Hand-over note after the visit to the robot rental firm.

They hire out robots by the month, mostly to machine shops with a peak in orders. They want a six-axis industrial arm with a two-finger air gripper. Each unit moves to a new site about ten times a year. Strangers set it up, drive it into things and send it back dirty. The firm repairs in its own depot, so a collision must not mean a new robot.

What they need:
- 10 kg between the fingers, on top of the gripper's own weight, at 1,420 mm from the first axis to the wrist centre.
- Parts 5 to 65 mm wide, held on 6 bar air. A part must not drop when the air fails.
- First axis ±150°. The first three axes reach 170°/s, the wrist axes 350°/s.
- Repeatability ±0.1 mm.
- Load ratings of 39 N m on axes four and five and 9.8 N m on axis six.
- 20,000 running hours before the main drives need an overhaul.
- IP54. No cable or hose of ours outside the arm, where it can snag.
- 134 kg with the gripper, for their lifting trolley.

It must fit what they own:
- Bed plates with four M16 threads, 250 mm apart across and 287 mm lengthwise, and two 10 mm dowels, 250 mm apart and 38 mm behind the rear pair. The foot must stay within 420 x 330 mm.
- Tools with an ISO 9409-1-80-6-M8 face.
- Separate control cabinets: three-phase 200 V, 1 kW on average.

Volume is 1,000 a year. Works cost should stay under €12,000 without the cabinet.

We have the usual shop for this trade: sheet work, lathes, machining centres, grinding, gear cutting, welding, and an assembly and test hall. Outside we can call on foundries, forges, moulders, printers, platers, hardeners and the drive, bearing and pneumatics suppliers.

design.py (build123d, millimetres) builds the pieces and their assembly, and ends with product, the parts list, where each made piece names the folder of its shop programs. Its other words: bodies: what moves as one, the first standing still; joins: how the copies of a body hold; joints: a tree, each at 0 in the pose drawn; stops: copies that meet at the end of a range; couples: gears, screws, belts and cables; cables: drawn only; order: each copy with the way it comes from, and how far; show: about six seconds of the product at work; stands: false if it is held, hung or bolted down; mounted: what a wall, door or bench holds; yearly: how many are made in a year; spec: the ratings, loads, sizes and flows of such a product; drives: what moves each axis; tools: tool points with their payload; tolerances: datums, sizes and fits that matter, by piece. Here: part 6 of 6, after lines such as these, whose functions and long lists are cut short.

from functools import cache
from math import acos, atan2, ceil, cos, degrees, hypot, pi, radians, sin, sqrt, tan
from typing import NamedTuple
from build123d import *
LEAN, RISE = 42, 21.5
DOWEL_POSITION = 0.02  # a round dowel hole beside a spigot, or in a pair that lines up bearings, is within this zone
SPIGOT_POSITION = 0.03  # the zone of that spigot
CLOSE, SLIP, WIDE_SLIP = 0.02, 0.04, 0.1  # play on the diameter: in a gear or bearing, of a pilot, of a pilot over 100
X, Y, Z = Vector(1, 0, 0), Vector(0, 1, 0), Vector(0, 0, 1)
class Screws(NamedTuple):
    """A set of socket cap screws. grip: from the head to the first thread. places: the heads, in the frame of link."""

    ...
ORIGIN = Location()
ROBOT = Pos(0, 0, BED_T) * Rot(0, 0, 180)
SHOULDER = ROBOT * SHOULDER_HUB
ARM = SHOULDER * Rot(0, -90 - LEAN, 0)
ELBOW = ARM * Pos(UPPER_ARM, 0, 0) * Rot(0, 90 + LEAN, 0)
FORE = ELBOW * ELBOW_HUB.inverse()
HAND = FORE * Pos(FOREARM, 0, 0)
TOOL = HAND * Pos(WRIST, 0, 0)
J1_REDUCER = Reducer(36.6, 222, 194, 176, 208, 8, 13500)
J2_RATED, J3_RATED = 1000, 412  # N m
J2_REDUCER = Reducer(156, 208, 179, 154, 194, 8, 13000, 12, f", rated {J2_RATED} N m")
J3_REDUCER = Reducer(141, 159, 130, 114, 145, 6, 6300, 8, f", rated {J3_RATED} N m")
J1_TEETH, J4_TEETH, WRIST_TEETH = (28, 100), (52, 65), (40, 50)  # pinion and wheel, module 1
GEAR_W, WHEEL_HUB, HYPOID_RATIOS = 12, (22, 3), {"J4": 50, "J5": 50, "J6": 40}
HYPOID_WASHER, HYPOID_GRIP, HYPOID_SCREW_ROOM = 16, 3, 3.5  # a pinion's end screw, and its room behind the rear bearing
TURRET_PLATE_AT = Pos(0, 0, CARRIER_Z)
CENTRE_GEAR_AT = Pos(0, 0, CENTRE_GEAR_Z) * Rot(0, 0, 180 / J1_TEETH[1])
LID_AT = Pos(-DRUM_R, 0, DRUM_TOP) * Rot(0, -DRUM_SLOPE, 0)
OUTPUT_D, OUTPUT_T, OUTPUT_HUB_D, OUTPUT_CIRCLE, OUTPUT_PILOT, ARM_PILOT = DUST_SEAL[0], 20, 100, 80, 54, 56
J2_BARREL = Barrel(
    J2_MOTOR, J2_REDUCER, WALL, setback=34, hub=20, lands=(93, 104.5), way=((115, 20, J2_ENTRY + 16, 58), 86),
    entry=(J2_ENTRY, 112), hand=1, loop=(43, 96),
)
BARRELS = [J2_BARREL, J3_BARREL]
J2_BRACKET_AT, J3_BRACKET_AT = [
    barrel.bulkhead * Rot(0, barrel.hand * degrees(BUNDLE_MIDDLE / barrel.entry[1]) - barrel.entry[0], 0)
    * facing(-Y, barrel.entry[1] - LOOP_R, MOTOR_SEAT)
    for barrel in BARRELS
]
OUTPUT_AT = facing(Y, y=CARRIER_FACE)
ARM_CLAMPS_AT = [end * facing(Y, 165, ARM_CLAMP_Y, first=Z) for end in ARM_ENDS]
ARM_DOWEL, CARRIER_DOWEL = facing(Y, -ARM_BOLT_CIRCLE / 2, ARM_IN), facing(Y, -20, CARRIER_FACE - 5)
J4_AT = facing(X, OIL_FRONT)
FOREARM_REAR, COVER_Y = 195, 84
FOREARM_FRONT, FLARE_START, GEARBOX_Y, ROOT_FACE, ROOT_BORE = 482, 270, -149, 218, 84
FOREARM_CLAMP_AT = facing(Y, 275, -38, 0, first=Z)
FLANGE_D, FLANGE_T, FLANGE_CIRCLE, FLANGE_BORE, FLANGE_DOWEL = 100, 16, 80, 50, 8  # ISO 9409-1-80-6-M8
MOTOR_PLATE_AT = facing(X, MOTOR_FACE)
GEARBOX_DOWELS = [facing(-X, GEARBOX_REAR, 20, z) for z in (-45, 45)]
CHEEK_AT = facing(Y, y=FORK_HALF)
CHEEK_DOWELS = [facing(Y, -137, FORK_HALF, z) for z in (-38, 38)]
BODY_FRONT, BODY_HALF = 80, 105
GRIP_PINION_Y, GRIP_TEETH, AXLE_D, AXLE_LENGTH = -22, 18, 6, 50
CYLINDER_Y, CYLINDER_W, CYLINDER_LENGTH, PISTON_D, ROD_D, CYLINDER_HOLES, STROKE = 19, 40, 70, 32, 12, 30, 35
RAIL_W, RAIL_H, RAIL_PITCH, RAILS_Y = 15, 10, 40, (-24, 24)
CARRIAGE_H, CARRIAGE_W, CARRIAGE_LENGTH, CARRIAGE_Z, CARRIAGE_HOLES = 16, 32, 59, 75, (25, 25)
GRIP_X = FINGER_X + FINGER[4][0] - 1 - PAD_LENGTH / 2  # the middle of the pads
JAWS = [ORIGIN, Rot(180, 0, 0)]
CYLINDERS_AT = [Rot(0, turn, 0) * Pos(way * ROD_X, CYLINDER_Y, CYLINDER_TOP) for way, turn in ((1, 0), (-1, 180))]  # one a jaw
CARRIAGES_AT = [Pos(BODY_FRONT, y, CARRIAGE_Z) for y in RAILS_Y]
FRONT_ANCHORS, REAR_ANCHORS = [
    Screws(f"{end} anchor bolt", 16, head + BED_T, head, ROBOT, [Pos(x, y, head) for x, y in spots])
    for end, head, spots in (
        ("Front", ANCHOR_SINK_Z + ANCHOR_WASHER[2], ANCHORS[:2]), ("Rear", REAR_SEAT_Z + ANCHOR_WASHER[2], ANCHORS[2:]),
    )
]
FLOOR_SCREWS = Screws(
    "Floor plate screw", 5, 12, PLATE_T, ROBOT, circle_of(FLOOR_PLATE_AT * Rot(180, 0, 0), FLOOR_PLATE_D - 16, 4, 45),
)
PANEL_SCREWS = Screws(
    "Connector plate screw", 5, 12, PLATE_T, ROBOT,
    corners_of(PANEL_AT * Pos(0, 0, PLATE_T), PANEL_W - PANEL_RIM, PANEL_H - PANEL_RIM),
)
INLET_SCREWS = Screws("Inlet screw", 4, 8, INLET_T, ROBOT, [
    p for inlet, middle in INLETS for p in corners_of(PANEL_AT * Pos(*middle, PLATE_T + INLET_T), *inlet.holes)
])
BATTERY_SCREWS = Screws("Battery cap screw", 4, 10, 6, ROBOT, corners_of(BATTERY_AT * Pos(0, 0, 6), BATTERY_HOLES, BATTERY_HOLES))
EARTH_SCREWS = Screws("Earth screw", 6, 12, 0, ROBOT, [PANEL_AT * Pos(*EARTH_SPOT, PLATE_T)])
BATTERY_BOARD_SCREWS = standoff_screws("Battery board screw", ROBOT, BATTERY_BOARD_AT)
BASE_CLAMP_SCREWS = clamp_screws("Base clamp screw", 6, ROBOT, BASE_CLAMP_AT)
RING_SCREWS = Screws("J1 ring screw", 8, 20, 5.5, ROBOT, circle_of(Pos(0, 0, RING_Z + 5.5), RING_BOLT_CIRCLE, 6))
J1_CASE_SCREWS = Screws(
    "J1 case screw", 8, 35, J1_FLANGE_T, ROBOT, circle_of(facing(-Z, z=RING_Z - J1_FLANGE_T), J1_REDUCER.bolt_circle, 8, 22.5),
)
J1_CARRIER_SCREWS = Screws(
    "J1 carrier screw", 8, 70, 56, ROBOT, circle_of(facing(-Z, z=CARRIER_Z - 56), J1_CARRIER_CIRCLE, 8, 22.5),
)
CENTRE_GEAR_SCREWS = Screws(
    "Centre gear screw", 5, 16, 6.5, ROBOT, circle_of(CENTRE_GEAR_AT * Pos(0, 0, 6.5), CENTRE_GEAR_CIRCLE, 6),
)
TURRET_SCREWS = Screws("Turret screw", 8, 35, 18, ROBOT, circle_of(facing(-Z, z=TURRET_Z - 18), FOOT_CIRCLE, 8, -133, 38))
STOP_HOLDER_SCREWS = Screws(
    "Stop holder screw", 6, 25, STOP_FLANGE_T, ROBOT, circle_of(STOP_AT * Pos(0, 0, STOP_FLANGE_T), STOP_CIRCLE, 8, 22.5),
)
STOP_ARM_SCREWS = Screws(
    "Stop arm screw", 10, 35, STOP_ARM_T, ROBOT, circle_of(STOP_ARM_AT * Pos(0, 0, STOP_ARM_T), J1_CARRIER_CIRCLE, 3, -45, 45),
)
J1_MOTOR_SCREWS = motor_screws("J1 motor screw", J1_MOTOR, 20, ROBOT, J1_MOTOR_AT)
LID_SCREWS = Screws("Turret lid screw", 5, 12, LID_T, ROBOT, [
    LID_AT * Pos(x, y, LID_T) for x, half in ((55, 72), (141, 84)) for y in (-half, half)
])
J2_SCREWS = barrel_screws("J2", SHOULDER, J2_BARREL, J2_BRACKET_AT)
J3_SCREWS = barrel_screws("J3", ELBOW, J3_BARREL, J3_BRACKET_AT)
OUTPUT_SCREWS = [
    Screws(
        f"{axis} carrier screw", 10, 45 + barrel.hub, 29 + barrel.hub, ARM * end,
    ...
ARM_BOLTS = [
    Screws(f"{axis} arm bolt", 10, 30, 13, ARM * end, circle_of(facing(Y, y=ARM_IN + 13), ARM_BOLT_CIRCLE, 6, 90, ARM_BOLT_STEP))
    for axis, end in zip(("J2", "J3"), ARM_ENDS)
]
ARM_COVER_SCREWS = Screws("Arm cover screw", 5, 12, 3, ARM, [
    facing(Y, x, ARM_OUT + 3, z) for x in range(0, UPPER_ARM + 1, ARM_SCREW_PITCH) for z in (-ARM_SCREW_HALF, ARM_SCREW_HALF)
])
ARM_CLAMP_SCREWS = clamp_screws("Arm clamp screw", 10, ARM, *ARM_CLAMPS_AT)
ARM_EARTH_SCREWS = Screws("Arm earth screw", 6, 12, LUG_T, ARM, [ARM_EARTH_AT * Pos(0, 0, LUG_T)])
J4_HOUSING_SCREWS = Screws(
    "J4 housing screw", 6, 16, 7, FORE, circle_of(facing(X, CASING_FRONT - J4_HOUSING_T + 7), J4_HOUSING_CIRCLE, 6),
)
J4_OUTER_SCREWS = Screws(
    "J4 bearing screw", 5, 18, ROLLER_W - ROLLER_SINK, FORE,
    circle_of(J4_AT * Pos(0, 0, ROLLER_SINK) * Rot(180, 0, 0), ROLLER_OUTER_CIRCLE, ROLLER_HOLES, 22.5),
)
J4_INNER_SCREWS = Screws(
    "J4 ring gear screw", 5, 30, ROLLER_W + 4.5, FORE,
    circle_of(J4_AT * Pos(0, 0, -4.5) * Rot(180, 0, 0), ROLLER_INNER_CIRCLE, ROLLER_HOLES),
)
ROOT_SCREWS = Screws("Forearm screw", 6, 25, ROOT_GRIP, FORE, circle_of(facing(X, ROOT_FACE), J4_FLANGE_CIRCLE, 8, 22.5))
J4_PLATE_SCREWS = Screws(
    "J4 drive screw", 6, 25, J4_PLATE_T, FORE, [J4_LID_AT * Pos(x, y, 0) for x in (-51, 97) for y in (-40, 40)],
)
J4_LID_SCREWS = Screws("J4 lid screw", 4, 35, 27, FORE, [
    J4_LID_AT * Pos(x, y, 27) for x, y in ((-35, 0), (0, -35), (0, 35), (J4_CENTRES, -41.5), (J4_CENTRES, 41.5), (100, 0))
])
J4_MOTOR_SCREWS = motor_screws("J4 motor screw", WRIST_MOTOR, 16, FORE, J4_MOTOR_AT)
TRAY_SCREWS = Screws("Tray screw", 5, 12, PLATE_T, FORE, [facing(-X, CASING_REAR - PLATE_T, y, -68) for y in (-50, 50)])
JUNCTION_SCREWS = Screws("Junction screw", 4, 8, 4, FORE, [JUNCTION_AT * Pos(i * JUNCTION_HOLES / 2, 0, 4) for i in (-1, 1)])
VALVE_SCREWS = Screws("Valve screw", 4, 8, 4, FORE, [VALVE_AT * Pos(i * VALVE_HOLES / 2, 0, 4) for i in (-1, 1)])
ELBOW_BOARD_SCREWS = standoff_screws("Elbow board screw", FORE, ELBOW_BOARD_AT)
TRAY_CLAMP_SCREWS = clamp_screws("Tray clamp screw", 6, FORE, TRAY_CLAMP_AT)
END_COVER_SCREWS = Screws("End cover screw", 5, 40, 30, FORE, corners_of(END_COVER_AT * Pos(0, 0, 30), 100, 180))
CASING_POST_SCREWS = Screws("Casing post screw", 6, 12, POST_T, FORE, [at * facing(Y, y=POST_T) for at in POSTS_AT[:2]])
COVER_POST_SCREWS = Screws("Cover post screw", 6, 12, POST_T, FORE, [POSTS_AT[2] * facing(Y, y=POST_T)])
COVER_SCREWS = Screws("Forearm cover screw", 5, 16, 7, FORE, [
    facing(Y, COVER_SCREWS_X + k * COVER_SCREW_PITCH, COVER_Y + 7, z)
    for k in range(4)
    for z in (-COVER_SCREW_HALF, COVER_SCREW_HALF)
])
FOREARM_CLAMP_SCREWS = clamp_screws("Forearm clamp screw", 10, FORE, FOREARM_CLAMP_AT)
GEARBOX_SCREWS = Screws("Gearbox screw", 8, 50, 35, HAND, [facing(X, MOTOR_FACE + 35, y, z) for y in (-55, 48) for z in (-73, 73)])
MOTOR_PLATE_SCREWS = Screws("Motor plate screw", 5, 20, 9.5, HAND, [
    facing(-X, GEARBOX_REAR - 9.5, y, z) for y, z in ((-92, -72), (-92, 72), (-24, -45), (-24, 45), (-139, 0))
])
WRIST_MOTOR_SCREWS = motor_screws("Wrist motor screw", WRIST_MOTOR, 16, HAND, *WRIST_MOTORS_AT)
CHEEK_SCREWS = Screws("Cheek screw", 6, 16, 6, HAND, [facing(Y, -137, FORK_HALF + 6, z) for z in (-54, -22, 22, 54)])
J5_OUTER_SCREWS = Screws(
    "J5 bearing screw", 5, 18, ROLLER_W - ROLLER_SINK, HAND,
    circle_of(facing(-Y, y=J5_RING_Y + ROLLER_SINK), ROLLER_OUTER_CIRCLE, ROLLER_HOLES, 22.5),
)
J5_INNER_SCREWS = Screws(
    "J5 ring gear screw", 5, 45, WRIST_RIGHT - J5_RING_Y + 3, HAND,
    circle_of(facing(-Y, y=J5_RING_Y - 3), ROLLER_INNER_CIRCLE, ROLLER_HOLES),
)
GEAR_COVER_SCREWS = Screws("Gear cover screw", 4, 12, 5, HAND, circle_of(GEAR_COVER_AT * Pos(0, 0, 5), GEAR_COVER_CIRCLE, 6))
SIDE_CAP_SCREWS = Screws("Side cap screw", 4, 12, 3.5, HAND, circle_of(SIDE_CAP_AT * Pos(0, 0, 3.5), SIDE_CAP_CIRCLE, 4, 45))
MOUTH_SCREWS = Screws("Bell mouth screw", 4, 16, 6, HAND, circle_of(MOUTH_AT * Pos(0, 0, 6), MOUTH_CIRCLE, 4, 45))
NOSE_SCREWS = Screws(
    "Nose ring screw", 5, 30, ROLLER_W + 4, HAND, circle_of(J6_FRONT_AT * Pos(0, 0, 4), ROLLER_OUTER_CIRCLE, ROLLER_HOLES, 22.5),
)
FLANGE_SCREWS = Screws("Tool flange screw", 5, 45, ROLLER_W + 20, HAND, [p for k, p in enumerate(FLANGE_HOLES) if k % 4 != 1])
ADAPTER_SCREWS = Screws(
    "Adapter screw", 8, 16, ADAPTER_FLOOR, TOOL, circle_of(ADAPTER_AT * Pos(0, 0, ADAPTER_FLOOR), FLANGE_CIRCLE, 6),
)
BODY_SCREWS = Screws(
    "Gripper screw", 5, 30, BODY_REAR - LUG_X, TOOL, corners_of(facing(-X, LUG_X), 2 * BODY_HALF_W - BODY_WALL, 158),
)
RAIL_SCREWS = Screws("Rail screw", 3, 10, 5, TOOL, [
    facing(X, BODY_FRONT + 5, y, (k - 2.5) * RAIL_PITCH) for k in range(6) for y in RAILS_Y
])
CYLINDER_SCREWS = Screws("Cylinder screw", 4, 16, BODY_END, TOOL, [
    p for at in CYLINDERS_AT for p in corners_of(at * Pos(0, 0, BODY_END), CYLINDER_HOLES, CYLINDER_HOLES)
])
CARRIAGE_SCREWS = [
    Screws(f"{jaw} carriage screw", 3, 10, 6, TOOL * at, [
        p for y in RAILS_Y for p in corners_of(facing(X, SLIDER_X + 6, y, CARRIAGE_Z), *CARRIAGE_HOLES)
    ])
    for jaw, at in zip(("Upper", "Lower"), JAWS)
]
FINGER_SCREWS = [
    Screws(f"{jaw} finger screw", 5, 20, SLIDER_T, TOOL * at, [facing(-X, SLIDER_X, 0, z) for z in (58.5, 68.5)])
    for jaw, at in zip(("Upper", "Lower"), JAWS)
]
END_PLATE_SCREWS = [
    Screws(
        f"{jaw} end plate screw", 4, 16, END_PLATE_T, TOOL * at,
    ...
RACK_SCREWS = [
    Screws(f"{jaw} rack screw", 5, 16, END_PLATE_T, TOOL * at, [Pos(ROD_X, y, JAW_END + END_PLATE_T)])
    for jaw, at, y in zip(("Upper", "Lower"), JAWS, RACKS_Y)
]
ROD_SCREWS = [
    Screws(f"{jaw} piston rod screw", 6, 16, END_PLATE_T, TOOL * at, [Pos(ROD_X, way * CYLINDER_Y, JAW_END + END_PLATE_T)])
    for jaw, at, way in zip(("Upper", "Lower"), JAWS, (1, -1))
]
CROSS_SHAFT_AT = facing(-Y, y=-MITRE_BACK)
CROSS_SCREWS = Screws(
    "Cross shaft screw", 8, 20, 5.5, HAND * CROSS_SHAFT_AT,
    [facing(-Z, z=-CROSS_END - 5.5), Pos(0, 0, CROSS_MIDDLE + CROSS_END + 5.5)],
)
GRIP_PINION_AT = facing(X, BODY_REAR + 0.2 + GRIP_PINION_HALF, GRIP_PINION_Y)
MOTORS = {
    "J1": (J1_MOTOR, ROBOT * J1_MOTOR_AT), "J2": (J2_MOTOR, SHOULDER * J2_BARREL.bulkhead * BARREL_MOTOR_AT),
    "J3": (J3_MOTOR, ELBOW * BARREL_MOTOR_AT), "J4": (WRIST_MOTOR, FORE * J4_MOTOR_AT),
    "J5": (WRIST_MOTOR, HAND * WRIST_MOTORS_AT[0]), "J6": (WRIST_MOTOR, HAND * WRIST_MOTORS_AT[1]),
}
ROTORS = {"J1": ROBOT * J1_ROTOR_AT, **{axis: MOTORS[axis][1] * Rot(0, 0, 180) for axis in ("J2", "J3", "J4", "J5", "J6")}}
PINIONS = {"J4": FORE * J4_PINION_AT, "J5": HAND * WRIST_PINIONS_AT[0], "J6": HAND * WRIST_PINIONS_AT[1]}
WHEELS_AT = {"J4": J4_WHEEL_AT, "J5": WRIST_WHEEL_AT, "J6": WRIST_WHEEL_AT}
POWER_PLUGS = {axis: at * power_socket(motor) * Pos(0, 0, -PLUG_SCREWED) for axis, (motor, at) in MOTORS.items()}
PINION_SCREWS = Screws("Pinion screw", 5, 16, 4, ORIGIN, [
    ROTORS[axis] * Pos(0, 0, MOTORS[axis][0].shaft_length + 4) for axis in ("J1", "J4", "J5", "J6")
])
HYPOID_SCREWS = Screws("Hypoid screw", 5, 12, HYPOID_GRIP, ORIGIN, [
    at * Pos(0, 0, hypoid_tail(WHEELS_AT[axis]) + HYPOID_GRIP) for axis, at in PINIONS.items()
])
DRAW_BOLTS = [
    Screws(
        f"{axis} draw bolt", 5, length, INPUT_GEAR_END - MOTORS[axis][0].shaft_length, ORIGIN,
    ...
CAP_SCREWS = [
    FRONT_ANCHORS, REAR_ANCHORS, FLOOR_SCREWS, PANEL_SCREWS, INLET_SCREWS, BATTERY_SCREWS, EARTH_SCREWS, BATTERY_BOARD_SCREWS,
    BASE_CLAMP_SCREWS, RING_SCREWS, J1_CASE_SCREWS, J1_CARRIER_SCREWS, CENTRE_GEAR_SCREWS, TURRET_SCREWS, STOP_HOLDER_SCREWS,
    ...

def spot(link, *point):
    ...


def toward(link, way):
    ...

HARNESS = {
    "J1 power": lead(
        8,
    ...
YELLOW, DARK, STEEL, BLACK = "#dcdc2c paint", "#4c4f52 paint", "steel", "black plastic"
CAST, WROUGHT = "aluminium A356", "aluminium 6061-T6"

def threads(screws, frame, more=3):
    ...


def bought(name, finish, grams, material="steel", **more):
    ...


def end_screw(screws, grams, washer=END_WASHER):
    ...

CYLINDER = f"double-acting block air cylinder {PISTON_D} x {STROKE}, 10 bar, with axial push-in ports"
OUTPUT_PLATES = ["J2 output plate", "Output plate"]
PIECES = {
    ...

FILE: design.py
    "Piston": bought(CYLINDER, "blackened steel", 80, threads=threads(ROD_SCREWS[0], CYLINDERS_AT[0])),
    "Check valve": bought("double pilot-operated check valve for 4 mm hose, with plug-in stems", "aluminium", 35, WROUGHT),
    "Rail": bought(f"miniature guide rail {RAIL_W} x {2 * BODY_HALF}", "blackened steel", 220),
    "Carriage": bought(
        f"miniature guide carriage {RAIL_W}, long, 58 N m", STEEL, 92,
        threads=threads(CARRIAGE_SCREWS[0], CARRIAGES_AT[0], 1.5)[:4],
    ),
    "Pinion axle": {"bought": f"ISO2338 {AXLE_D}x{AXLE_LENGTH}"},
    "Turret dowel": {"bought": "ISO2338 8x20"},
    "J4 lid dowel": {"bought": "ISO2338 4x12"},
    "Gearbox dowel": {"bought": "ISO2338 6x16"},
    "Flange dowel": {"bought": f"ISO2338 {FLANGE_DOWEL}x16"},
    "Link dowel": {"bought": "ISO2338 8x16"},
    "Carrier dowel": {"bought": "ISO2338 6x16"},
    "Teardrop dowel": {"bought": "ISO2338 4x12"},
    "Wrist dowel": {"bought": "ISO2338 6x16"},
    "Anchor washer": {"bought": "ISO7089 M16"},
    "Pinion screw": end_screw(PINION_SCREWS, 14),
    "Cross shaft screw": end_screw(CROSS_SCREWS, 23),
    "Hypoid screw": end_screw(HYPOID_SCREWS, 5, HYPOID_WASHER),
    **{s.name: {"bought": f"ISO4762 M{s.d}x{s.length}", "finish": "blackened steel"} for s in CAP_SCREWS},
}


def named(*items):
    """Copies: a set of screws stands for all of its own, a name without a number for the first."""
    return [
        name
        for item in items
        for name in (
            [f"{item.name}-{k + 1}" for k in range(len(item.places))] if isinstance(item, Screws) else [
                item if item[0] == "@" or item.rpartition("-")[2].isdigit() else f"{item}-1"
            ]
        )
    ]


def each(name, *numbers):
    return [f"{name}-{n}" for n in numbers]


def motor_case(axis):
    """A motor's fixed parts with its O-ring and plugs."""
    kind, n = (axis, 1) if axis not in PINIONS else ("Wrist", int(axis[1]) - 3)
    return (
        [f"{kind} {part}-{n}" for part in ("motor", "brake", "encoder", "motor O-ring")]
        + [f"{plug} plug-{axis[1]}" for plug in ("Power", "Encoder")]
    )


def pinion_shaft(n):
    return [
        f"J{n + 3} hypoid pinion-1", "J4 wheel-1" if n == 1 else f"Wrist wheel-{n - 1}", f"Front bearing inner-{n}",
        f"Rear bearing inner-{n}", "J4 spacer-1" if n == 1 else f"Wrist spacer-{n - 1}", f"Wheel key-{n}", f"Hypoid screw-{n}",
    ]


def jaw(n):
    return named(
        *each("Carriage", 2 * n - 1, 2 * n),
        *[f"{name}-{n}" for name in ("Jaw slider", "Finger", "Finger pad", "Jaw end plate", "Rack", "Piston")],
        *[screws[n - 1] for screws in (CARRIAGE_SCREWS, FINGER_SCREWS, END_PLATE_SCREWS, RACK_SCREWS, ROD_SCREWS)],
    )


BODIES = {
    "base": named("Base"),
    "turret": named(
        "Turret", "Turret plate", "Turret lid", "Cable tube", "Tube O-ring", "J1 grommet", "J1 reducer carrier",
        "J1 carrier O-ring", *each("Turret dowel", 1, 2), J1_CARRIER_SCREWS, TURRET_SCREWS, STOP_ARM_SCREWS, J1_MOTOR_SCREWS,
        LID_SCREWS, *motor_case("J1"), *motor_case("J2"), "J2 reducer case", "J2 case O-ring", "Teardrop cover", "Barrel cap",
        *each("Grease nipple", 1, 2), "Oil plug-8", *J2_SCREWS, "Stop arm", "J1 seal sleeve", "Dust ring", "Loop bracket",
        "Cable tie", *each("Teardrop dowel", 1, 2),
    ),
    "J1 centre gear": named("Centre gear", "J1 reducer input", CENTRE_GEAR_SCREWS),
    "J1 rotor": named("J1 rotor", "J1 pinion", "Pinion screw"),
    "J2 rotor": named("J2 rotor", "J2 reducer input", DRAW_BOLTS[0]),
    "upper arm": named(
        "Upper arm", "Arm cover", "J2 reducer carrier", "J3 reducer carrier", *OUTPUT_PLATES,
        *each("Carrier O-ring", 1, 2), *each("Window edging", 1, 2), *each("Harness clamp", 2, 3), *each("Arm clamp pad", 1, 2),
        *each("Link dowel", 2, 3), *each("Carrier dowel", 1, 2), "Earth lug-2", *OUTPUT_SCREWS, *ARM_BOLTS, ARM_COVER_SCREWS,
        ARM_CLAMP_SCREWS, ARM_EARTH_SCREWS,
    ),
    "elbow casing": named(
        "Elbow casing", "End cover", "Teardrop cover-2", "Barrel cap-2", "J3 reducer case", "J3 case O-ring", *motor_case("J3"),
        *motor_case("J4"), *J3_SCREWS, *each("Oil plug", 1, 2, 3, 4, 7), "Sight glass", "J4 sleeve O-ring", "Front shim",
        "Small shim", "Tray clamp pad", "J4 housing", "J4 housing O-ring", "Crossed roller outer", "Hub seal", "J4 rear seal",
        "J4 drive plate", "J4 gear lid", *each("J4 lid dowel", 1, 2), "Front bearing outer", "Rear bearing outer", "Tray",
        "Elbow board", *each("Standoff", 5, 6, 7, 8), "Power junction", "Valve", "Harness clamp-4", *each("Hose guide", 1, 2),
        J4_HOUSING_SCREWS, J4_OUTER_SCREWS, J4_PLATE_SCREWS, J4_LID_SCREWS, J4_MOTOR_SCREWS, TRAY_SCREWS, JUNCTION_SCREWS,
        VALVE_SCREWS, ELBOW_BOARD_SCREWS, TRAY_CLAMP_SCREWS, END_COVER_SCREWS, CASING_POST_SCREWS, "Dust ring-2",
        "Loop bracket-2", "Cable tie-2", *each("Teardrop dowel", 3, 4), "Breather",
    ),
    "J3 rotor": named("J3 rotor", "J3 reducer input", DRAW_BOLTS[1]),
    "J4 pinion shaft": pinion_shaft(1),
    "J4 rotor": named("Wrist rotor", "J4 pinion", "Pinion screw-2"),
    "forearm": named(
        "Forearm", "Forearm cover", "J4 shaft", "J4 ring gear", "Crossed roller inner", "Ring gear shim", *each("Front shim", 2, 3),
        *each("Small shim", 2, 3), "Hose guide-3", "Harness clamp-5", "Forearm clamp pad", "Motor plate", "Hose bush",
        "Wrist gearbox", "Gear cover", "Gear cover O-ring", "Wrist cheek", *motor_case("J5"), *motor_case("J6"),
        "Crossed roller outer-2", "Hub seal-2", *each("Front bearing outer", 2, 3), *each("Rear bearing outer", 2, 3),
        "Cheek bearing outer", "Sight glass-2", *each("Oil plug", 5, 6), *each("Gearbox dowel", 1, 2, 3, 4), J4_INNER_SCREWS,
        ROOT_SCREWS, COVER_POST_SCREWS, COVER_SCREWS, FOREARM_CLAMP_SCREWS, GEARBOX_SCREWS, MOTOR_PLATE_SCREWS, WRIST_MOTOR_SCREWS,
        CHEEK_SCREWS, J5_OUTER_SCREWS, GEAR_COVER_SCREWS, "J4 liner", "Link dowel-4", *each("Wrist dowel", 1, 2),
    ),
    "J5 pinion shaft": pinion_shaft(2),
    "J5 rotor": named("Wrist rotor-2", "Wrist pinion", "Pinion screw-3"),
    "J6 pinion shaft": pinion_shaft(3),
    "J6 rotor": named("Wrist rotor-3", "Wrist pinion-2", "Pinion screw-4"),
    "wrist": named(
        "Wrist housing", "J5 hub", "Cross shaft seal", "J5 ring gear", "Ring gear shim-2", "Crossed roller inner-2",
        *each("Thin bearing outer", 1, 2), "Cheek bearing inner", "Side cap", "Side cap O-ring", "Spindle seal",
        "Crossed roller outer-3", "Nose ring", "Hub seal-3", "Nose O-ring", "Bell mouth", *each("Oil plug", 10, 11),
        J5_INNER_SCREWS, SIDE_CAP_SCREWS, NOSE_SCREWS, MOUTH_SCREWS,
    ),

    "cross shaft": named(
        "Cross shaft", "J6 ring gear", "Mitre driver", *each("Key", 1, 2), *each("Small shim", 4, 5),
        *each("Thin bearing inner", 1, 2), CROSS_SCREWS,
    ),
    "flange": named(
        "Tool flange", "Spindle", "Mitre wheel", "Crossed roller inner-3", "Flange dowel", "Adapter", "Back plate", "Gripper body",
        "Adapter grommet", *each("Rack seal", 1, 2),
        "Pinion axle", *each("Cylinder", 1, 2), "Check valve", *each("Rail", 1, 2), "Spindle O-ring", FLANGE_SCREWS, ADAPTER_SCREWS,
        BODY_SCREWS, RAIL_SCREWS, CYLINDER_SCREWS,
    ),
    "upper jaw": jaw(1),
    "gripper pinion": named("Gripper pinion"),
    "lower jaw": jaw(2),
}

# Seals, dowels and bearings' inner rings grip by their own tolerance (oversize, m6, k5); they are drawn to size
PRESSED = [
    ("Cable tube", "Turret plate"), ("J1 grommet", "Cable tube"), ("J1 seal", "J1 ring"), ("J4 rear seal", "Elbow casing"),
    ("Hub seal", "J4 housing"), ("Hub seal-2", "Wrist gearbox"), ("Hub seal-3", "Nose ring"),
    ("Spindle seal", "Wrist housing"), ("Cross shaft seal", "J5 hub"), ("Hose bush", "Motor plate"), ("Mitre wheel", "Spindle"),
    ("Mitre driver", "Cross shaft"), ("J6 ring gear", "Cross shaft"),
    ("Pinion axle", "Gripper body"), ("Flange dowel", "Tool flange"),
    ("Adapter grommet", "Adapter"), *[(name, "Gripper body") for name in each("Rack seal", 1, 2)],
    ("Hose bush", "Wrist gearbox"), ("Stop pin", "Stop holder"), ("J1 seal sleeve", "Turret plate"), ("J4 liner", "J4 shaft"),
    *[(f"Link dowel-{n}", seat) for n, seat in enumerate(("Base", *OUTPUT_PLATES, "Forearm"), 1)],
    *[(name, "Forearm") for name in each("Wrist dowel", 1, 2)],
    *[(f"Carrier dowel-{n}", f"J{n + 1} reducer carrier") for n in (1, 2)],
    *[(f"Dust ring-{n}", f"Teardrop cover-{n}") for n in (1, 2)], *zip(each("Window edging", 1, 2), OUTPUT_PLATES),
    *[("Check valve", name) for name in each("Cylinder", 1, 2)],  # held by the ports' collets
    *[(f"Standoff-{n}", "Floor plate" if n < 5 else "Tray") for n in range(1, 9)],  # self-clinching
    *[(part, pinion_shaft(n)[0]) for n in (1, 2, 3) for part in pinion_shaft(n)[2:4]],
    ("Thin bearing inner", "Cross shaft"), ("Thin bearing inner-2", "Cross shaft"), ("Cheek bearing inner", "Side cap"),
    ("Thin bearing outer", "J5 hub"), ("Thin bearing outer-2", "J5 hub"),
    ("Front bearing outer", "J4 drive plate"),
    *[(name, "Wrist gearbox") for name in each("Front bearing outer", 2, 3)],
]


CLAMP_PADS = ["Base clamp pad", "Arm clamp pad", "Arm clamp pad-2", "Tray clamp pad", "Forearm clamp pad"]
GLUED = [
    *[(f"Finger pad-{n}", f"Finger-{n}") for n in (1, 2)], *[(pad, f"Harness clamp-{n}") for n, pad in enumerate(CLAMP_PADS, 1)],
]
SEALED = [("J4 gear lid", "J4 drive plate"), ("Motor plate", "Wrist gearbox"), ("J5 hub", "Wrist housing")]


def put(link, way, travel, *items):
    return {"put": named(*items), "from": toward(link, way), "travel": travel}


def along(link, moves, *items):
    return {"put": named(*items), "path": [toward(link, move) for move in moves]}


def drive(screws, *numbers):
    names = each(screws.name, *numbers) if numbers else named(screws)
    return put(screws.link * screws.places[numbers[0] - 1 if numbers else 0], Z, screws.length + 2, *names)


def group(name, first, *steps):
    return {"group": name, "steps": [{"put": named(*first)}, *steps]}


def stretched_on(ring):
    return {"put": named(ring), "in_place": "opened"}


def clamp_steps(n, at, travel):
    return [group(f"clamp {n}", [f"Harness clamp-{n}"], put(at, -Z, 15, CLAMP_PADS[n - 1])), put(at, Z, travel, f"@clamp {n}")]


def bearing(name, n):
    return f"{name} inner-{n}", f"{name} outer-{n}"


def motor_steps(axis, travel):
    """The motor with its O-ring, put onto its seat."""
    motor, brake, encoder, ring, *_ = motor_case(axis)
    at = MOTORS[axis][1]
    geared = {"J2": 0, "J3": 1}
    gear = [put(at, Z, 50, f"{axis} reducer input"), drive(DRAW_BOLTS[geared[axis]])] if axis in geared else []
    return [group(
        f"{axis} motor", [motor, brake, encoder, motor.replace("motor", "rotor")], put(at, Z, 50, ring), *gear,
    ), put(at, -Z, travel, f"@{axis} motor")]


def pinion_steps(axis, pinion, n):
    return [put(MOTORS[axis][1], Z, 40, pinion), drive(PINION_SCREWS, n)]


def plug_steps(axis):
    plugs = motor_case(axis)[4:]
    if axis == "J2":  # they pass the barrel's rim close beside the wide motor, and then stand off to meet their sockets
        return [along(SHOULDER, [X * -8, Y * -30, X * 11, Y * -120], *plugs)]
    return [put(POWER_PLUGS[axis], Z, 10, *plugs)]


def shaft_steps(axis):
    n, at = int(axis[1]) - 3, PINIONS[axis]
    shaft, wheel, _, _, sleeve, wheel_key, _ = pinion_shaft(n)
    return [
        group(
            f"{axis} pinion shaft", [shaft], put(at, Z, 100, *bearing("Front bearing", n)), put(at, Z, 90, sleeve),
            put(at, X, 8, wheel_key), put(at, Z, 30, wheel), put(at, Z, 12, *bearing("Rear bearing", n)), drive(HYPOID_SCREWS, n),
        ),
        put(at, Z, 150, f"Front shim-{n}"), put(at, Z, 150, f"@{axis} pinion shaft"),
    ]


def barrel_steps(axis, hub, screws, bracket, n):
    return [
        along(hub * bracket, [Z * 30, X * -25, Z * 190], f"Loop bracket-{n}"), drive(screws.bracket),
        group(
            f"{axis} reducer", [f"{axis} reducer case", f"{axis} reducer carrier"], put(hub, -Y, 10, f"{axis} case O-ring"),
            put(hub, Y, 10, f"Carrier O-ring-{n}"), put(hub, Y, 20, f"Carrier dowel-{n}"),
        ),
        put(hub, Y, 100 + BARRELS[n - 1].setback, f"@{axis} reducer"), drive(screws.case), *motor_steps(axis, 280),
        drive(screws.motor), *plug_steps(axis),
        {"put": named(f"Cable tie-{n}"), "in_place": "tied"},
        group(
            f"{axis} output plate", [OUTPUT_PLATES[n - 1]], put(hub, -Y, 70, f"Window edging-{n}"),
            put(hub, Y, 25, f"Link dowel-{n + 1}"),
        ),
        put(hub, Y, 40 + BARRELS[n - 1].hub, f"@{axis} output plate"), drive(OUTPUT_SCREWS[n - 1]),
        put(hub, Y, 12, *each("Teardrop dowel", 2 * n - 1, 2 * n)),
        group(f"{axis} teardrop cover", [f"Teardrop cover-{n}"], put(hub, -Y, 20, f"Dust ring-{n}")),
        put(hub, Y, 40, f"@{axis} teardrop cover"), drive(screws.tail), drive(screws.ring),
    ]


def jaw_steps(n):
    at = TOOL * JAWS[n - 1]
    return [
        group(
            f"jaw {n}", [f"Jaw slider-{n}"], put(at, X, 10, f"Finger-{n}"), drive(FINGER_SCREWS[n - 1]),
            put(at, -Z, 5, f"Finger pad-{n}"),
        ),
        put(at, Z, 65, *each("Carriage", 2 * n - 1, 2 * n)), put(at, X, 20, f"@jaw {n}"), drive(CARRIAGE_SCREWS[n - 1]),
        put(at, Z, 140, f"Rack-{n}"), put(at, Z, 65, f"Rack seal-{n}"),
        put(at, Z, 10, f"Jaw end plate-{n}"), drive(END_PLATE_SCREWS[n - 1]), drive(RACK_SCREWS[n - 1]), drive(ROD_SCREWS[n - 1]),
    ]


ORDER = [
    group(
        "floor plate", ["Floor plate"], put(ROBOT, -Z, 15, *each("Standoff", 1, 2, 3, 4)), put(ROBOT, Z, 10, "Battery board"),
        drive(BATTERY_BOARD_SCREWS), *clamp_steps(1, ROBOT, 15), drive(BASE_CLAMP_SCREWS),
    ),
    group(
        "connector plate", ["Connector plate"], put(ROBOT, -X, 20, "Power inlet", "Inlet", "Air inlet"), drive(INLET_SCREWS),
        drive(EARTH_SCREWS), put(ROBOT, X, 12, "Earth lug"), put(ROBOT, X, 12, "Earth nut"), put(ROBOT, -X, 60, "Battery case"),
        put(ROBOT, -X, 60, *each("Cell", 1, 2, 3, 4)), put(ROBOT, -X, 10, "Battery cap"), drive(BATTERY_SCREWS),
    ),
    group(
        "base", ["Base"], put(ROBOT, -Z, 60, "@floor plate"), drive(FLOOR_SCREWS), put(ROBOT, -X, 110, "@connector plate"),
        drive(PANEL_SCREWS),
    ),
    {"put": ["@base"]}, put(ROBOT, Z, 20, *each("Anchor washer", 1, 2)), drive(FRONT_ANCHORS),
    *[along(ROBOT, [Z * 8, Y * 40 * way], f"Anchor washer-{n}") for n, way in ((3, -1), (4, 1))],
    *[along(ROBOT, [Z * 68, Y * 60 * way], f"Rear anchor bolt-{n}") for n, way in ((1, -1), (2, 1))],
    put(ROBOT, Z, 15, "Link dowel"),
    group("cable tube", ["Cable tube"], stretched_on("Tube O-ring"), put(ROBOT, Z, 20, "J1 grommet")),
    group("J1 ring", ["J1 ring"], put(ROBOT, Z, 15, "J1 seal"), put(ROBOT, -Y, 12, "Oil plug-9")),
    group(
        "J1 reducer", ["J1 reducer case", "J1 reducer carrier", "J1 reducer input"], stretched_on("J1 case O-ring"),
        put(ROBOT, Z, 20, "J1 carrier O-ring"), put(ROBOT, Z, 15, "Centre gear"), drive(CENTRE_GEAR_SCREWS),
    ),
    group(
        "turret", ["Turret plate"], put(ROBOT, Z, 130, "@cable tube"), put(ROBOT, Z, 15, *each("Turret dowel", 1, 2)),
        put(ROBOT, -Y, 12, "Oil plug-8"), put(ROBOT, -Z, 100, "J1 seal sleeve"), *motor_steps("J1", 50), drive(J1_MOTOR_SCREWS),
        *pinion_steps("J1", "J1 pinion", 1), *plug_steps("J1"), put(ROBOT, Z, 180, "Turret"), drive(TURRET_SCREWS),
        put(ROBOT, -Z, 100, "@J1 ring"), put(ROBOT, -Z, 110, "@J1 reducer"), drive(J1_CARRIER_SCREWS), drive(J1_CASE_SCREWS),
        put(ROBOT, -Z, 15, "Stop arm"), drive(STOP_ARM_SCREWS),
    ),
    put(ROBOT, Z, 100, "@turret"), drive(RING_SCREWS, 3, 4, 5),
    # J1 is swung to uncover the three screws under the shoulder; with it at rest they come in from the side
    *[along(ROBOT, [Z * 32, X * 180], f"J1 ring screw-{n}") for n in (1, 2, 6)],
    group("J1 stop", ["Stop holder"], put(ROBOT, Z, 45, "Stop pin")), put(ROBOT, -Y, 90, "@J1 stop"), drive(STOP_HOLDER_SCREWS),
    *barrel_steps("J2", SHOULDER, J2_SCREWS, J2_BRACKET_AT, 1), put(ROBOT, Z, 12, *each("Grease nipple", 1, 2)),
    put(ARM, Y, 20, "Upper arm"), drive(ARM_BOLTS[0]),
    group(
        "J4 bearing unit", ["J4 housing"], stretched_on("J4 housing O-ring"), put(FORE, X, 12, "Hub seal"),
        put(FORE, -X, 20, *bearing("Crossed roller", 1)), drive(J4_OUTER_SCREWS), put(FORE, X, 90, "J4 shaft"),
        put(FORE, -X, 50, "Ring gear shim"), put(FORE, -X, 50, "J4 ring gear"), drive(J4_INNER_SCREWS),
        put(FORE, X, 95, "J4 liner"),
    ),
    group("J4 gear lid", ["J4 gear lid"], put(FORE, Y, 30, "Small shim")),
    group(
        "J4 drive", ["J4 drive plate"], *motor_steps("J4", 50), drive(J4_MOTOR_SCREWS), *pinion_steps("J4", "J4 pinion", 2),
        *shaft_steps("J4"), put(FORE, -Y, 10, *each("J4 lid dowel", 1, 2)), put(FORE, -Y, 35, "@J4 gear lid"), drive(J4_LID_SCREWS),
        put(FORE, -Y, 12, "Sight glass", *each("Oil plug", 3, 4)), put(FORE, Y, 95, "J4 sleeve O-ring"),
    ),
    group(
        "tray", ["Tray"], put(FORE, -Z, 15, *each("Standoff", 5, 6, 7, 8)),
        put(FORE, Z, 10, "Elbow board", "Power junction", "Valve"), *clamp_steps(4, FORE, 10), drive(ELBOW_BOARD_SCREWS),
        drive(JUNCTION_SCREWS), drive(VALVE_SCREWS), drive(TRAY_CLAMP_SCREWS),
    ),
    group(
        "elbow", ["Elbow casing"], put(FORE, -Z, 12, *each("Oil plug", 1, 2)), put(FORE, -Y, 12, "Oil plug-7", "Breather"),
        *barrel_steps("J3", ELBOW, J3_SCREWS, J3_BRACKET_AT, 2),
        put(FORE, X, 80, "J4 rear seal"), put(FORE, X, 90, "@J4 bearing unit"), drive(J4_HOUSING_SCREWS),
        put(FORE, -Y, 150, "@J4 drive"), drive(J4_PLATE_SCREWS), *plug_steps("J4"), put(FORE, -X, 200, "@tray"), drive(TRAY_SCREWS),
    ),
    put(ARM, -Y, 20, "@elbow"), drive(ARM_BOLTS[1]),
    group("forearm", ["Forearm"], put(FORE, -X, 20, "Link dowel-4"), put(FORE, X, 12, *each("Wrist dowel", 1, 2))),
    put(FORE, X, 15, "@forearm"), put(FORE, X, FOREARM_FRONT - FOREARM_REAR + 10, ROOT_SCREWS),
    group("sealed hub", ["J5 hub"], put(HAND, -Y, 20, "Cross shaft seal")),
    group(
        "J5 hub", ["Cross shaft"], put(HAND, Y, 30, *bearing("Thin bearing", 1)), put(HAND, -Y, 75, "@sealed hub"),
        put(HAND, -Y, 30, *bearing("Thin bearing", 2)), put(HAND, Y, 22, "Small shim-4"), put(HAND, -Y, 22, "Small shim-5"),
        put(HAND, X, 8, *each("Key", 1, 2)),
    ),
    group(
        "spindle", ["Spindle"], put(HAND, -X, 130, "Mitre wheel"), put(HAND, X, 30, *bearing("Crossed roller", 3)),
        stretched_on("Spindle O-ring"),
    ),
    group("nose ring", ["Nose ring"], put(HAND, -X, 15, "Hub seal-3", "Nose O-ring")),
    group("side cap", ["Side cap"], stretched_on("Side cap O-ring"), put(HAND, Y, 12, *bearing("Cheek bearing", 1))),
    group(
        "wrist", ["Wrist housing"], put(HAND, -X, 12, "Spindle seal"), put(HAND, -Y, 40, "@J5 hub"),
        put(HAND, Y, 130, "Mitre driver"), drive(CROSS_SCREWS, 1), put(HAND, X, 150, "@spindle"), put(HAND, X, 20, "@nose ring"),
        drive(NOSE_SCREWS), put(HAND, X, 30, "Tool flange"), drive(FLANGE_SCREWS), put(HAND, X, 12, "Flange dowel"),
        put(HAND, Y, 20, "@side cap"), drive(SIDE_CAP_SCREWS), put(HAND, -X, 25, "Bell mouth"), drive(MOUTH_SCREWS),
        put(HAND, Z, 12, "Oil plug-10"), put(HAND, -Z, 12, "Oil plug-11"),
    ),
    group(
        "motor plate", ["Motor plate"], put(HAND, X, 12, *each("Small shim", 2, 3)), *motor_steps("J5", 40), *motor_steps("J6", 40),
        drive(WRIST_MOTOR_SCREWS), *pinion_steps("J5", "Wrist pinion", 3), *pinion_steps("J6", "Wrist pinion-2", 4),
    ),
    group(
        "gear cover", ["Gear cover"], stretched_on("Gear cover O-ring"),
        put(HAND, -Y, 12, "Sight glass-2", *each("Oil plug", 5, 6)),
    ),
    group(
        "wrist unit", ["Wrist gearbox"], put(HAND, -X, 12, *each("Gearbox dowel", 1, 2)),
        put(HAND, Y, 12, *each("Gearbox dowel", 3, 4)), put(HAND, -Y, 70, "Hub seal-2"), put(HAND, Y, 70, "@wrist"),
        put(HAND, -Y, 60, *bearing("Crossed roller", 2)), drive(J5_OUTER_SCREWS), put(HAND, -Y, 50, "Ring gear shim-2"),
        put(HAND, -Y, 50, "J5 ring gear"), drive(J5_INNER_SCREWS), *shaft_steps("J5"), *shaft_steps("J6"),
        put(HAND, -Y, 40, "J6 ring gear"), drive(CROSS_SCREWS, 2), put(HAND, -X, 40, "@motor plate"), drive(MOTOR_PLATE_SCREWS),
        put(HAND, -X, 55, "Hose bush"), put(HAND, -Y, 15, "@gear cover"), drive(GEAR_COVER_SCREWS),
    ),
    put(HAND, X, 150, "@wrist unit"), drive(GEARBOX_SCREWS), put(HAND, Y, 20, "Wrist cheek"), drive(CHEEK_SCREWS),
    *plug_steps("J5"), *plug_steps("J6"),
    *clamp_steps(5, FORE * FOREARM_CLAMP_AT, 130), drive(FOREARM_CLAMP_SCREWS), *clamp_steps(2, ARM * ARM_CLAMPS_AT[0], 55),
    *clamp_steps(3, ARM * ARM_CLAMPS_AT[1], 55), drive(ARM_CLAMP_SCREWS), put(ARM, Y, 60, "Earth lug-2"), drive(ARM_EARTH_SCREWS),
    put(ROBOT * LID_AT, Z, 10, "Turret lid"), drive(LID_SCREWS), put(ROBOT, -Y, 15, *each("Barrel cap", 1, 2)),
    drive(J2_SCREWS.cap), drive(J3_SCREWS.cap), put(ARM, Y, 10, "Arm cover"), drive(ARM_COVER_SCREWS),
    put(FORE, -X, 20, "End cover"), drive(END_COVER_SCREWS), put(FORE, Y, 15, "Forearm cover"), drive(COVER_SCREWS),
    put(FORE, Y, 45, *each("Hose guide", 1, 2, 3)), drive(CASING_POST_SCREWS), drive(COVER_POST_SCREWS),
    put(TOOL, X, 15, "Adapter"), drive(ADAPTER_SCREWS), put(TOOL, X, 25, "Adapter grommet"),
    group("cylinders", ["Cylinder", "Piston"], put(TOOL, -Z, 10, "Check valve"), put(TOOL, -Z, 10, "Cylinder-2", "Piston-2")),
    group(
        "gripper", ["Gripper body"], put(TOOL, X, 55, "Pinion axle"), put(TOOL, X, 10, *each("Rail", 1, 2)), drive(RAIL_SCREWS),
        put(TOOL, -X, 45, "@cylinders"), drive(CYLINDER_SCREWS, 1, 2, 3, 4), drive(CYLINDER_SCREWS, 5, 6, 7, 8), *jaw_steps(1),
        *jaw_steps(2), put(TOOL, -X, 45, "Gripper pinion"), put(TOOL, -X, 10, "Back plate"),
    ),
    put(TOOL, X, 15, "@gripper"), drive(BODY_SCREWS),
]


def joint(name, fixed, moving, at, way, travel=None, kind="hinge"):
    return {
        "name": name, "type": kind, "on": fixed, "moves": moving, "at": list(at.position), "axis": toward(at, way),
        **({"range": travel} if travel else {}),
    }


def couple(follows, leads, ratio, follower, leader, **more):
    return {"follows": follows, "drive": leads, "ratio": ratio, "between": named(follower, leader), **more}


def servo(axis, rated, peak, speed, **more):
    motor = motor_case(axis)[0]
    return {
        "joint": axis, "by": [motor, motor.replace("motor", "rotor")], "rated": rated, "peak": peak, "speed": speed, "brake": True,
        **more,
    }


def close_holes(dowels, frame, way, spigots=()):
    """They are reamed in one set-up, and measured. way: -1 for the piece under the dowels, 1 for the one that goes on them.

    spigots: a point on each register that the holes are placed from.
    """
    holes = [((frame.inverse() * dowel * Pos(0, 0, 3 * way)).position, "H7", DOWEL_POSITION) for dowel in dowels]
    fits = holes + [(at, "h6", SPIGOT_POSITION) for at in spigots]
    return {"features": [{"at": [round(v, 3) for v in at], "size": size, "position": zone} for at, size, zone in fits]}


ELBOW_BENT = RISE - LEAN
product = {
    "name": "Six-axis industrial robot arm, 10 kg, with gripper",
    "yearly": 1000,
    "pieces": PIECES,
    "bodies": BODIES,
    "joins": [[*named(a, b), "press"] for a, b in PRESSED] + [[*named(a, b), "glue"] for a, b in GLUED + SEALED]
    + [[f"Cable tie-{n}", f"Loop bracket-{n}", "tie"] for n in (1, 2)] + [[*named("J4 liner", "J4 shaft"), "snap"]],
    "joints": [
        joint("J1", "base", "turret", ROBOT * TURRET_PLATE_AT, Z, [-170, 170]),
        # J2 and J3 limit each other, and the tool limits J5: the controller keeps the links apart
        joint("J2", "turret", "upper arm", SHOULDER * J2_BARREL.carrier * OUTPUT_AT, Z, [LEAN - 90, LEAN + 160]),
        joint("J3", "upper arm", "elbow casing", ELBOW * OUTPUT_AT, -Z, [-180 - ELBOW_BENT, 265 - ELBOW_BENT]),
        joint("J4", "elbow casing", "forearm", FORE * J4_AT, Z, [-190, 190]),
        joint("J5", "forearm", "wrist", HAND, -Y, [-140, 140]),
        joint("J6", "wrist", "flange", TOOL, X, [-270, 270]),
        joint("grip", "flange", "upper jaw", TOOL * Pos(BODY_FRONT, 0, CARRIAGE_Z), -Z, [0, STROKE], "slide"),
        joint("J1 centre gear", "turret", "J1 centre gear", ROBOT * CENTRE_GEAR_AT, Z),
        *[
            joint(f"{axis} rotor", link, f"{axis} rotor", ROTORS[axis], Z)
            for axis, link in zip(ROTORS, ("turret", "turret", "elbow casing", "elbow casing", "forearm", "forearm"))
        ],
        *[
            joint(f"{axis} pinion shaft", link, f"{axis} pinion shaft", PINIONS[axis] * Pos(0, 0, WHEELS_AT[axis]), Z)
            for axis, link in zip(PINIONS, ("elbow casing", "forearm", "forearm"))
        ],
        joint("cross shaft", "wrist", "cross shaft", HAND * CROSS_SHAFT_AT, Z),
        joint("gripper pinion", "flange", "gripper pinion", TOOL * GRIP_PINION_AT, Z),
        joint("lower jaw", "flange", "lower jaw", TOOL * Pos(BODY_FRONT, 0, -CARRIAGE_Z), Z, [0, STROKE], "slide"),
    ],
    "stops": [{"joint": "grip", "at": at, "between": named("Piston", "Cylinder")} for at in (0, STROKE)],
    "couples": [
        couple("J1 centre gear", "J1", J1_REDUCER.ratio, "J1 reducer input", "J1 reducer carrier", unit=True),
        couple("J1 rotor", "J1 centre gear", J1_TEETH[1] / J1_TEETH[0], "J1 pinion", "Centre gear"),
        couple("J2 rotor", "J2", J2_REDUCER.ratio, "J2 reducer input", "J2 reducer carrier", unit=True),
        couple("J3 rotor", "J3", J3_REDUCER.ratio, "J3 reducer input", "J3 reducer carrier", unit=True),
        couple("J4 pinion shaft", "J4", HYPOID_RATIOS["J4"], "J4 hypoid pinion", "J4 ring gear", unit=True),
        couple("J4 rotor", "J4 pinion shaft", -J4_TEETH[1] / J4_TEETH[0], "J4 pinion", "J4 wheel"),
        couple("J5 pinion shaft", "J5", HYPOID_RATIOS["J5"], "J5 hypoid pinion", "J5 ring gear", unit=True),
        couple("J5 rotor", "J5 pinion shaft", WRIST_TEETH[1] / WRIST_TEETH[0], "Wrist pinion", "Wrist wheel"),
        couple("cross shaft", "J6", -1, "Mitre driver", "Mitre wheel"),
        # The cross shaft also turns with J5, which the controller makes up for; the ratio holds with J5 at rest
        couple("J6 pinion shaft", "cross shaft", -HYPOID_RATIOS["J6"], "J6 hypoid pinion", "J6 ring gear", unit=True),
        couple("J6 rotor", "J6 pinion shaft", WRIST_TEETH[1] / WRIST_TEETH[0], "Wrist pinion-2", "Wrist wheel-2"),
        couple("gripper pinion", "grip", -degrees(2 / GRIP_TEETH), "Gripper pinion", "Rack"),
        couple("lower jaw", "gripper pinion", -radians(GRIP_TEETH / 2), "Rack-2", "Gripper pinion"),
    ],
    "drives": [
        # Rated: the motor's torque x the ratio x 0.8, or x 0.65 through a hypoid pair; at J2 the reducer's, which is less.
        # Peak: up to three times that, where the reducer, the keys and the bolted joints bear it.
        # J1's amplifier holds it to 180 degrees/s, to spare its stop.
        servo("J1", 330, 1000, 180), servo("J2", J2_RATED, 1500, 190), servo("J3", 360, 600, 210),
        servo("J4", 50, 110, 400), servo("J5", 50, 110, 400), servo("J6", 38, 60, 600, **{"with": "J5"}),
        {"joint": "grip", "by": named("Cylinder", "Piston"), "rated": 830, "peak": 900, "speed": 150, "brake": False},
    ],
    "tools": [{"on": "Tool flange-1", "at": list(spot(TOOL, GRIP_X, 0, 0)), "payload_kg": 10}],
    "cables": [
        {
            "d": d, "finish": "blue plastic" if name == "Air" or "hose" in name else "black rubber",
            "through": [[body, [round(v, 2) for v in p], [round(v, 4) for v in way]] for body, p, way in through],
        }
        for name, (d, through) in HARNESS.items()
    ],
    "tolerances": {
        **{
            name: close_holes([barrel.carrier * CARRIER_DOWEL], OUTPUT_AT, 1, [((OUTPUT_PILOT - SLIP) / 2, 0, -2 - barrel.hub)])
            for name, barrel in zip(OUTPUT_PLATES, BARRELS)
        },
        "Wrist gearbox": close_holes(GEARBOX_DOWELS + CHEEK_DOWELS, ORIGIN, -1),
        "Motor plate": close_holes(GEARBOX_DOWELS, MOTOR_PLATE_AT, 1),
        "Wrist cheek": close_holes(CHEEK_DOWELS, CHEEK_AT, 1),
    },
    "order": ORDER,
    "show": [
        {"move": {"J2": 55, "J3": -12, "J5": -45, "J6": 90}, "seconds": 1.2},
        {"move": {"J2": 82, "J3": -14, "J5": -12}, "seconds": 0.8},
        {"move": {"grip": STROKE - 5}, "seconds": 0.5},
        {"move": {"J1": 100, "J2": 45, "J3": 10, "J4": 90, "J5": 50, "J6": -90}, "seconds": 1.4},
        {"move": {"J1": 150, "J2": 80, "J3": -10, "J4": 0, "J5": -20, "J6": 0}, "seconds": 1},
        {"move": {"grip": 0}, "seconds": 0.4},
        {"move": {"J1": 0, "J2": 0, "J3": 0, "J5": 0}, "seconds": 1.7},
    ],
    "stands": False,
    "mounted": named("Base", FRONT_ANCHORS, REAR_ANCHORS),
    "spec": {
        "grams": 134000,
        "ip": 54,  # covers and plates are set on a bead of liquid gasket, which is left out
        "volts": 200,
        "watts": 1000,
        "mates": [["Tool flange-1", f"PCD {FLANGE_CIRCLE}"]],
        "loads": [{"joint": joint, "newton_metres": allowed} for joint, allowed in (("J4", 39), ("J5", 39), ("J6", 9.8))],
    },
}
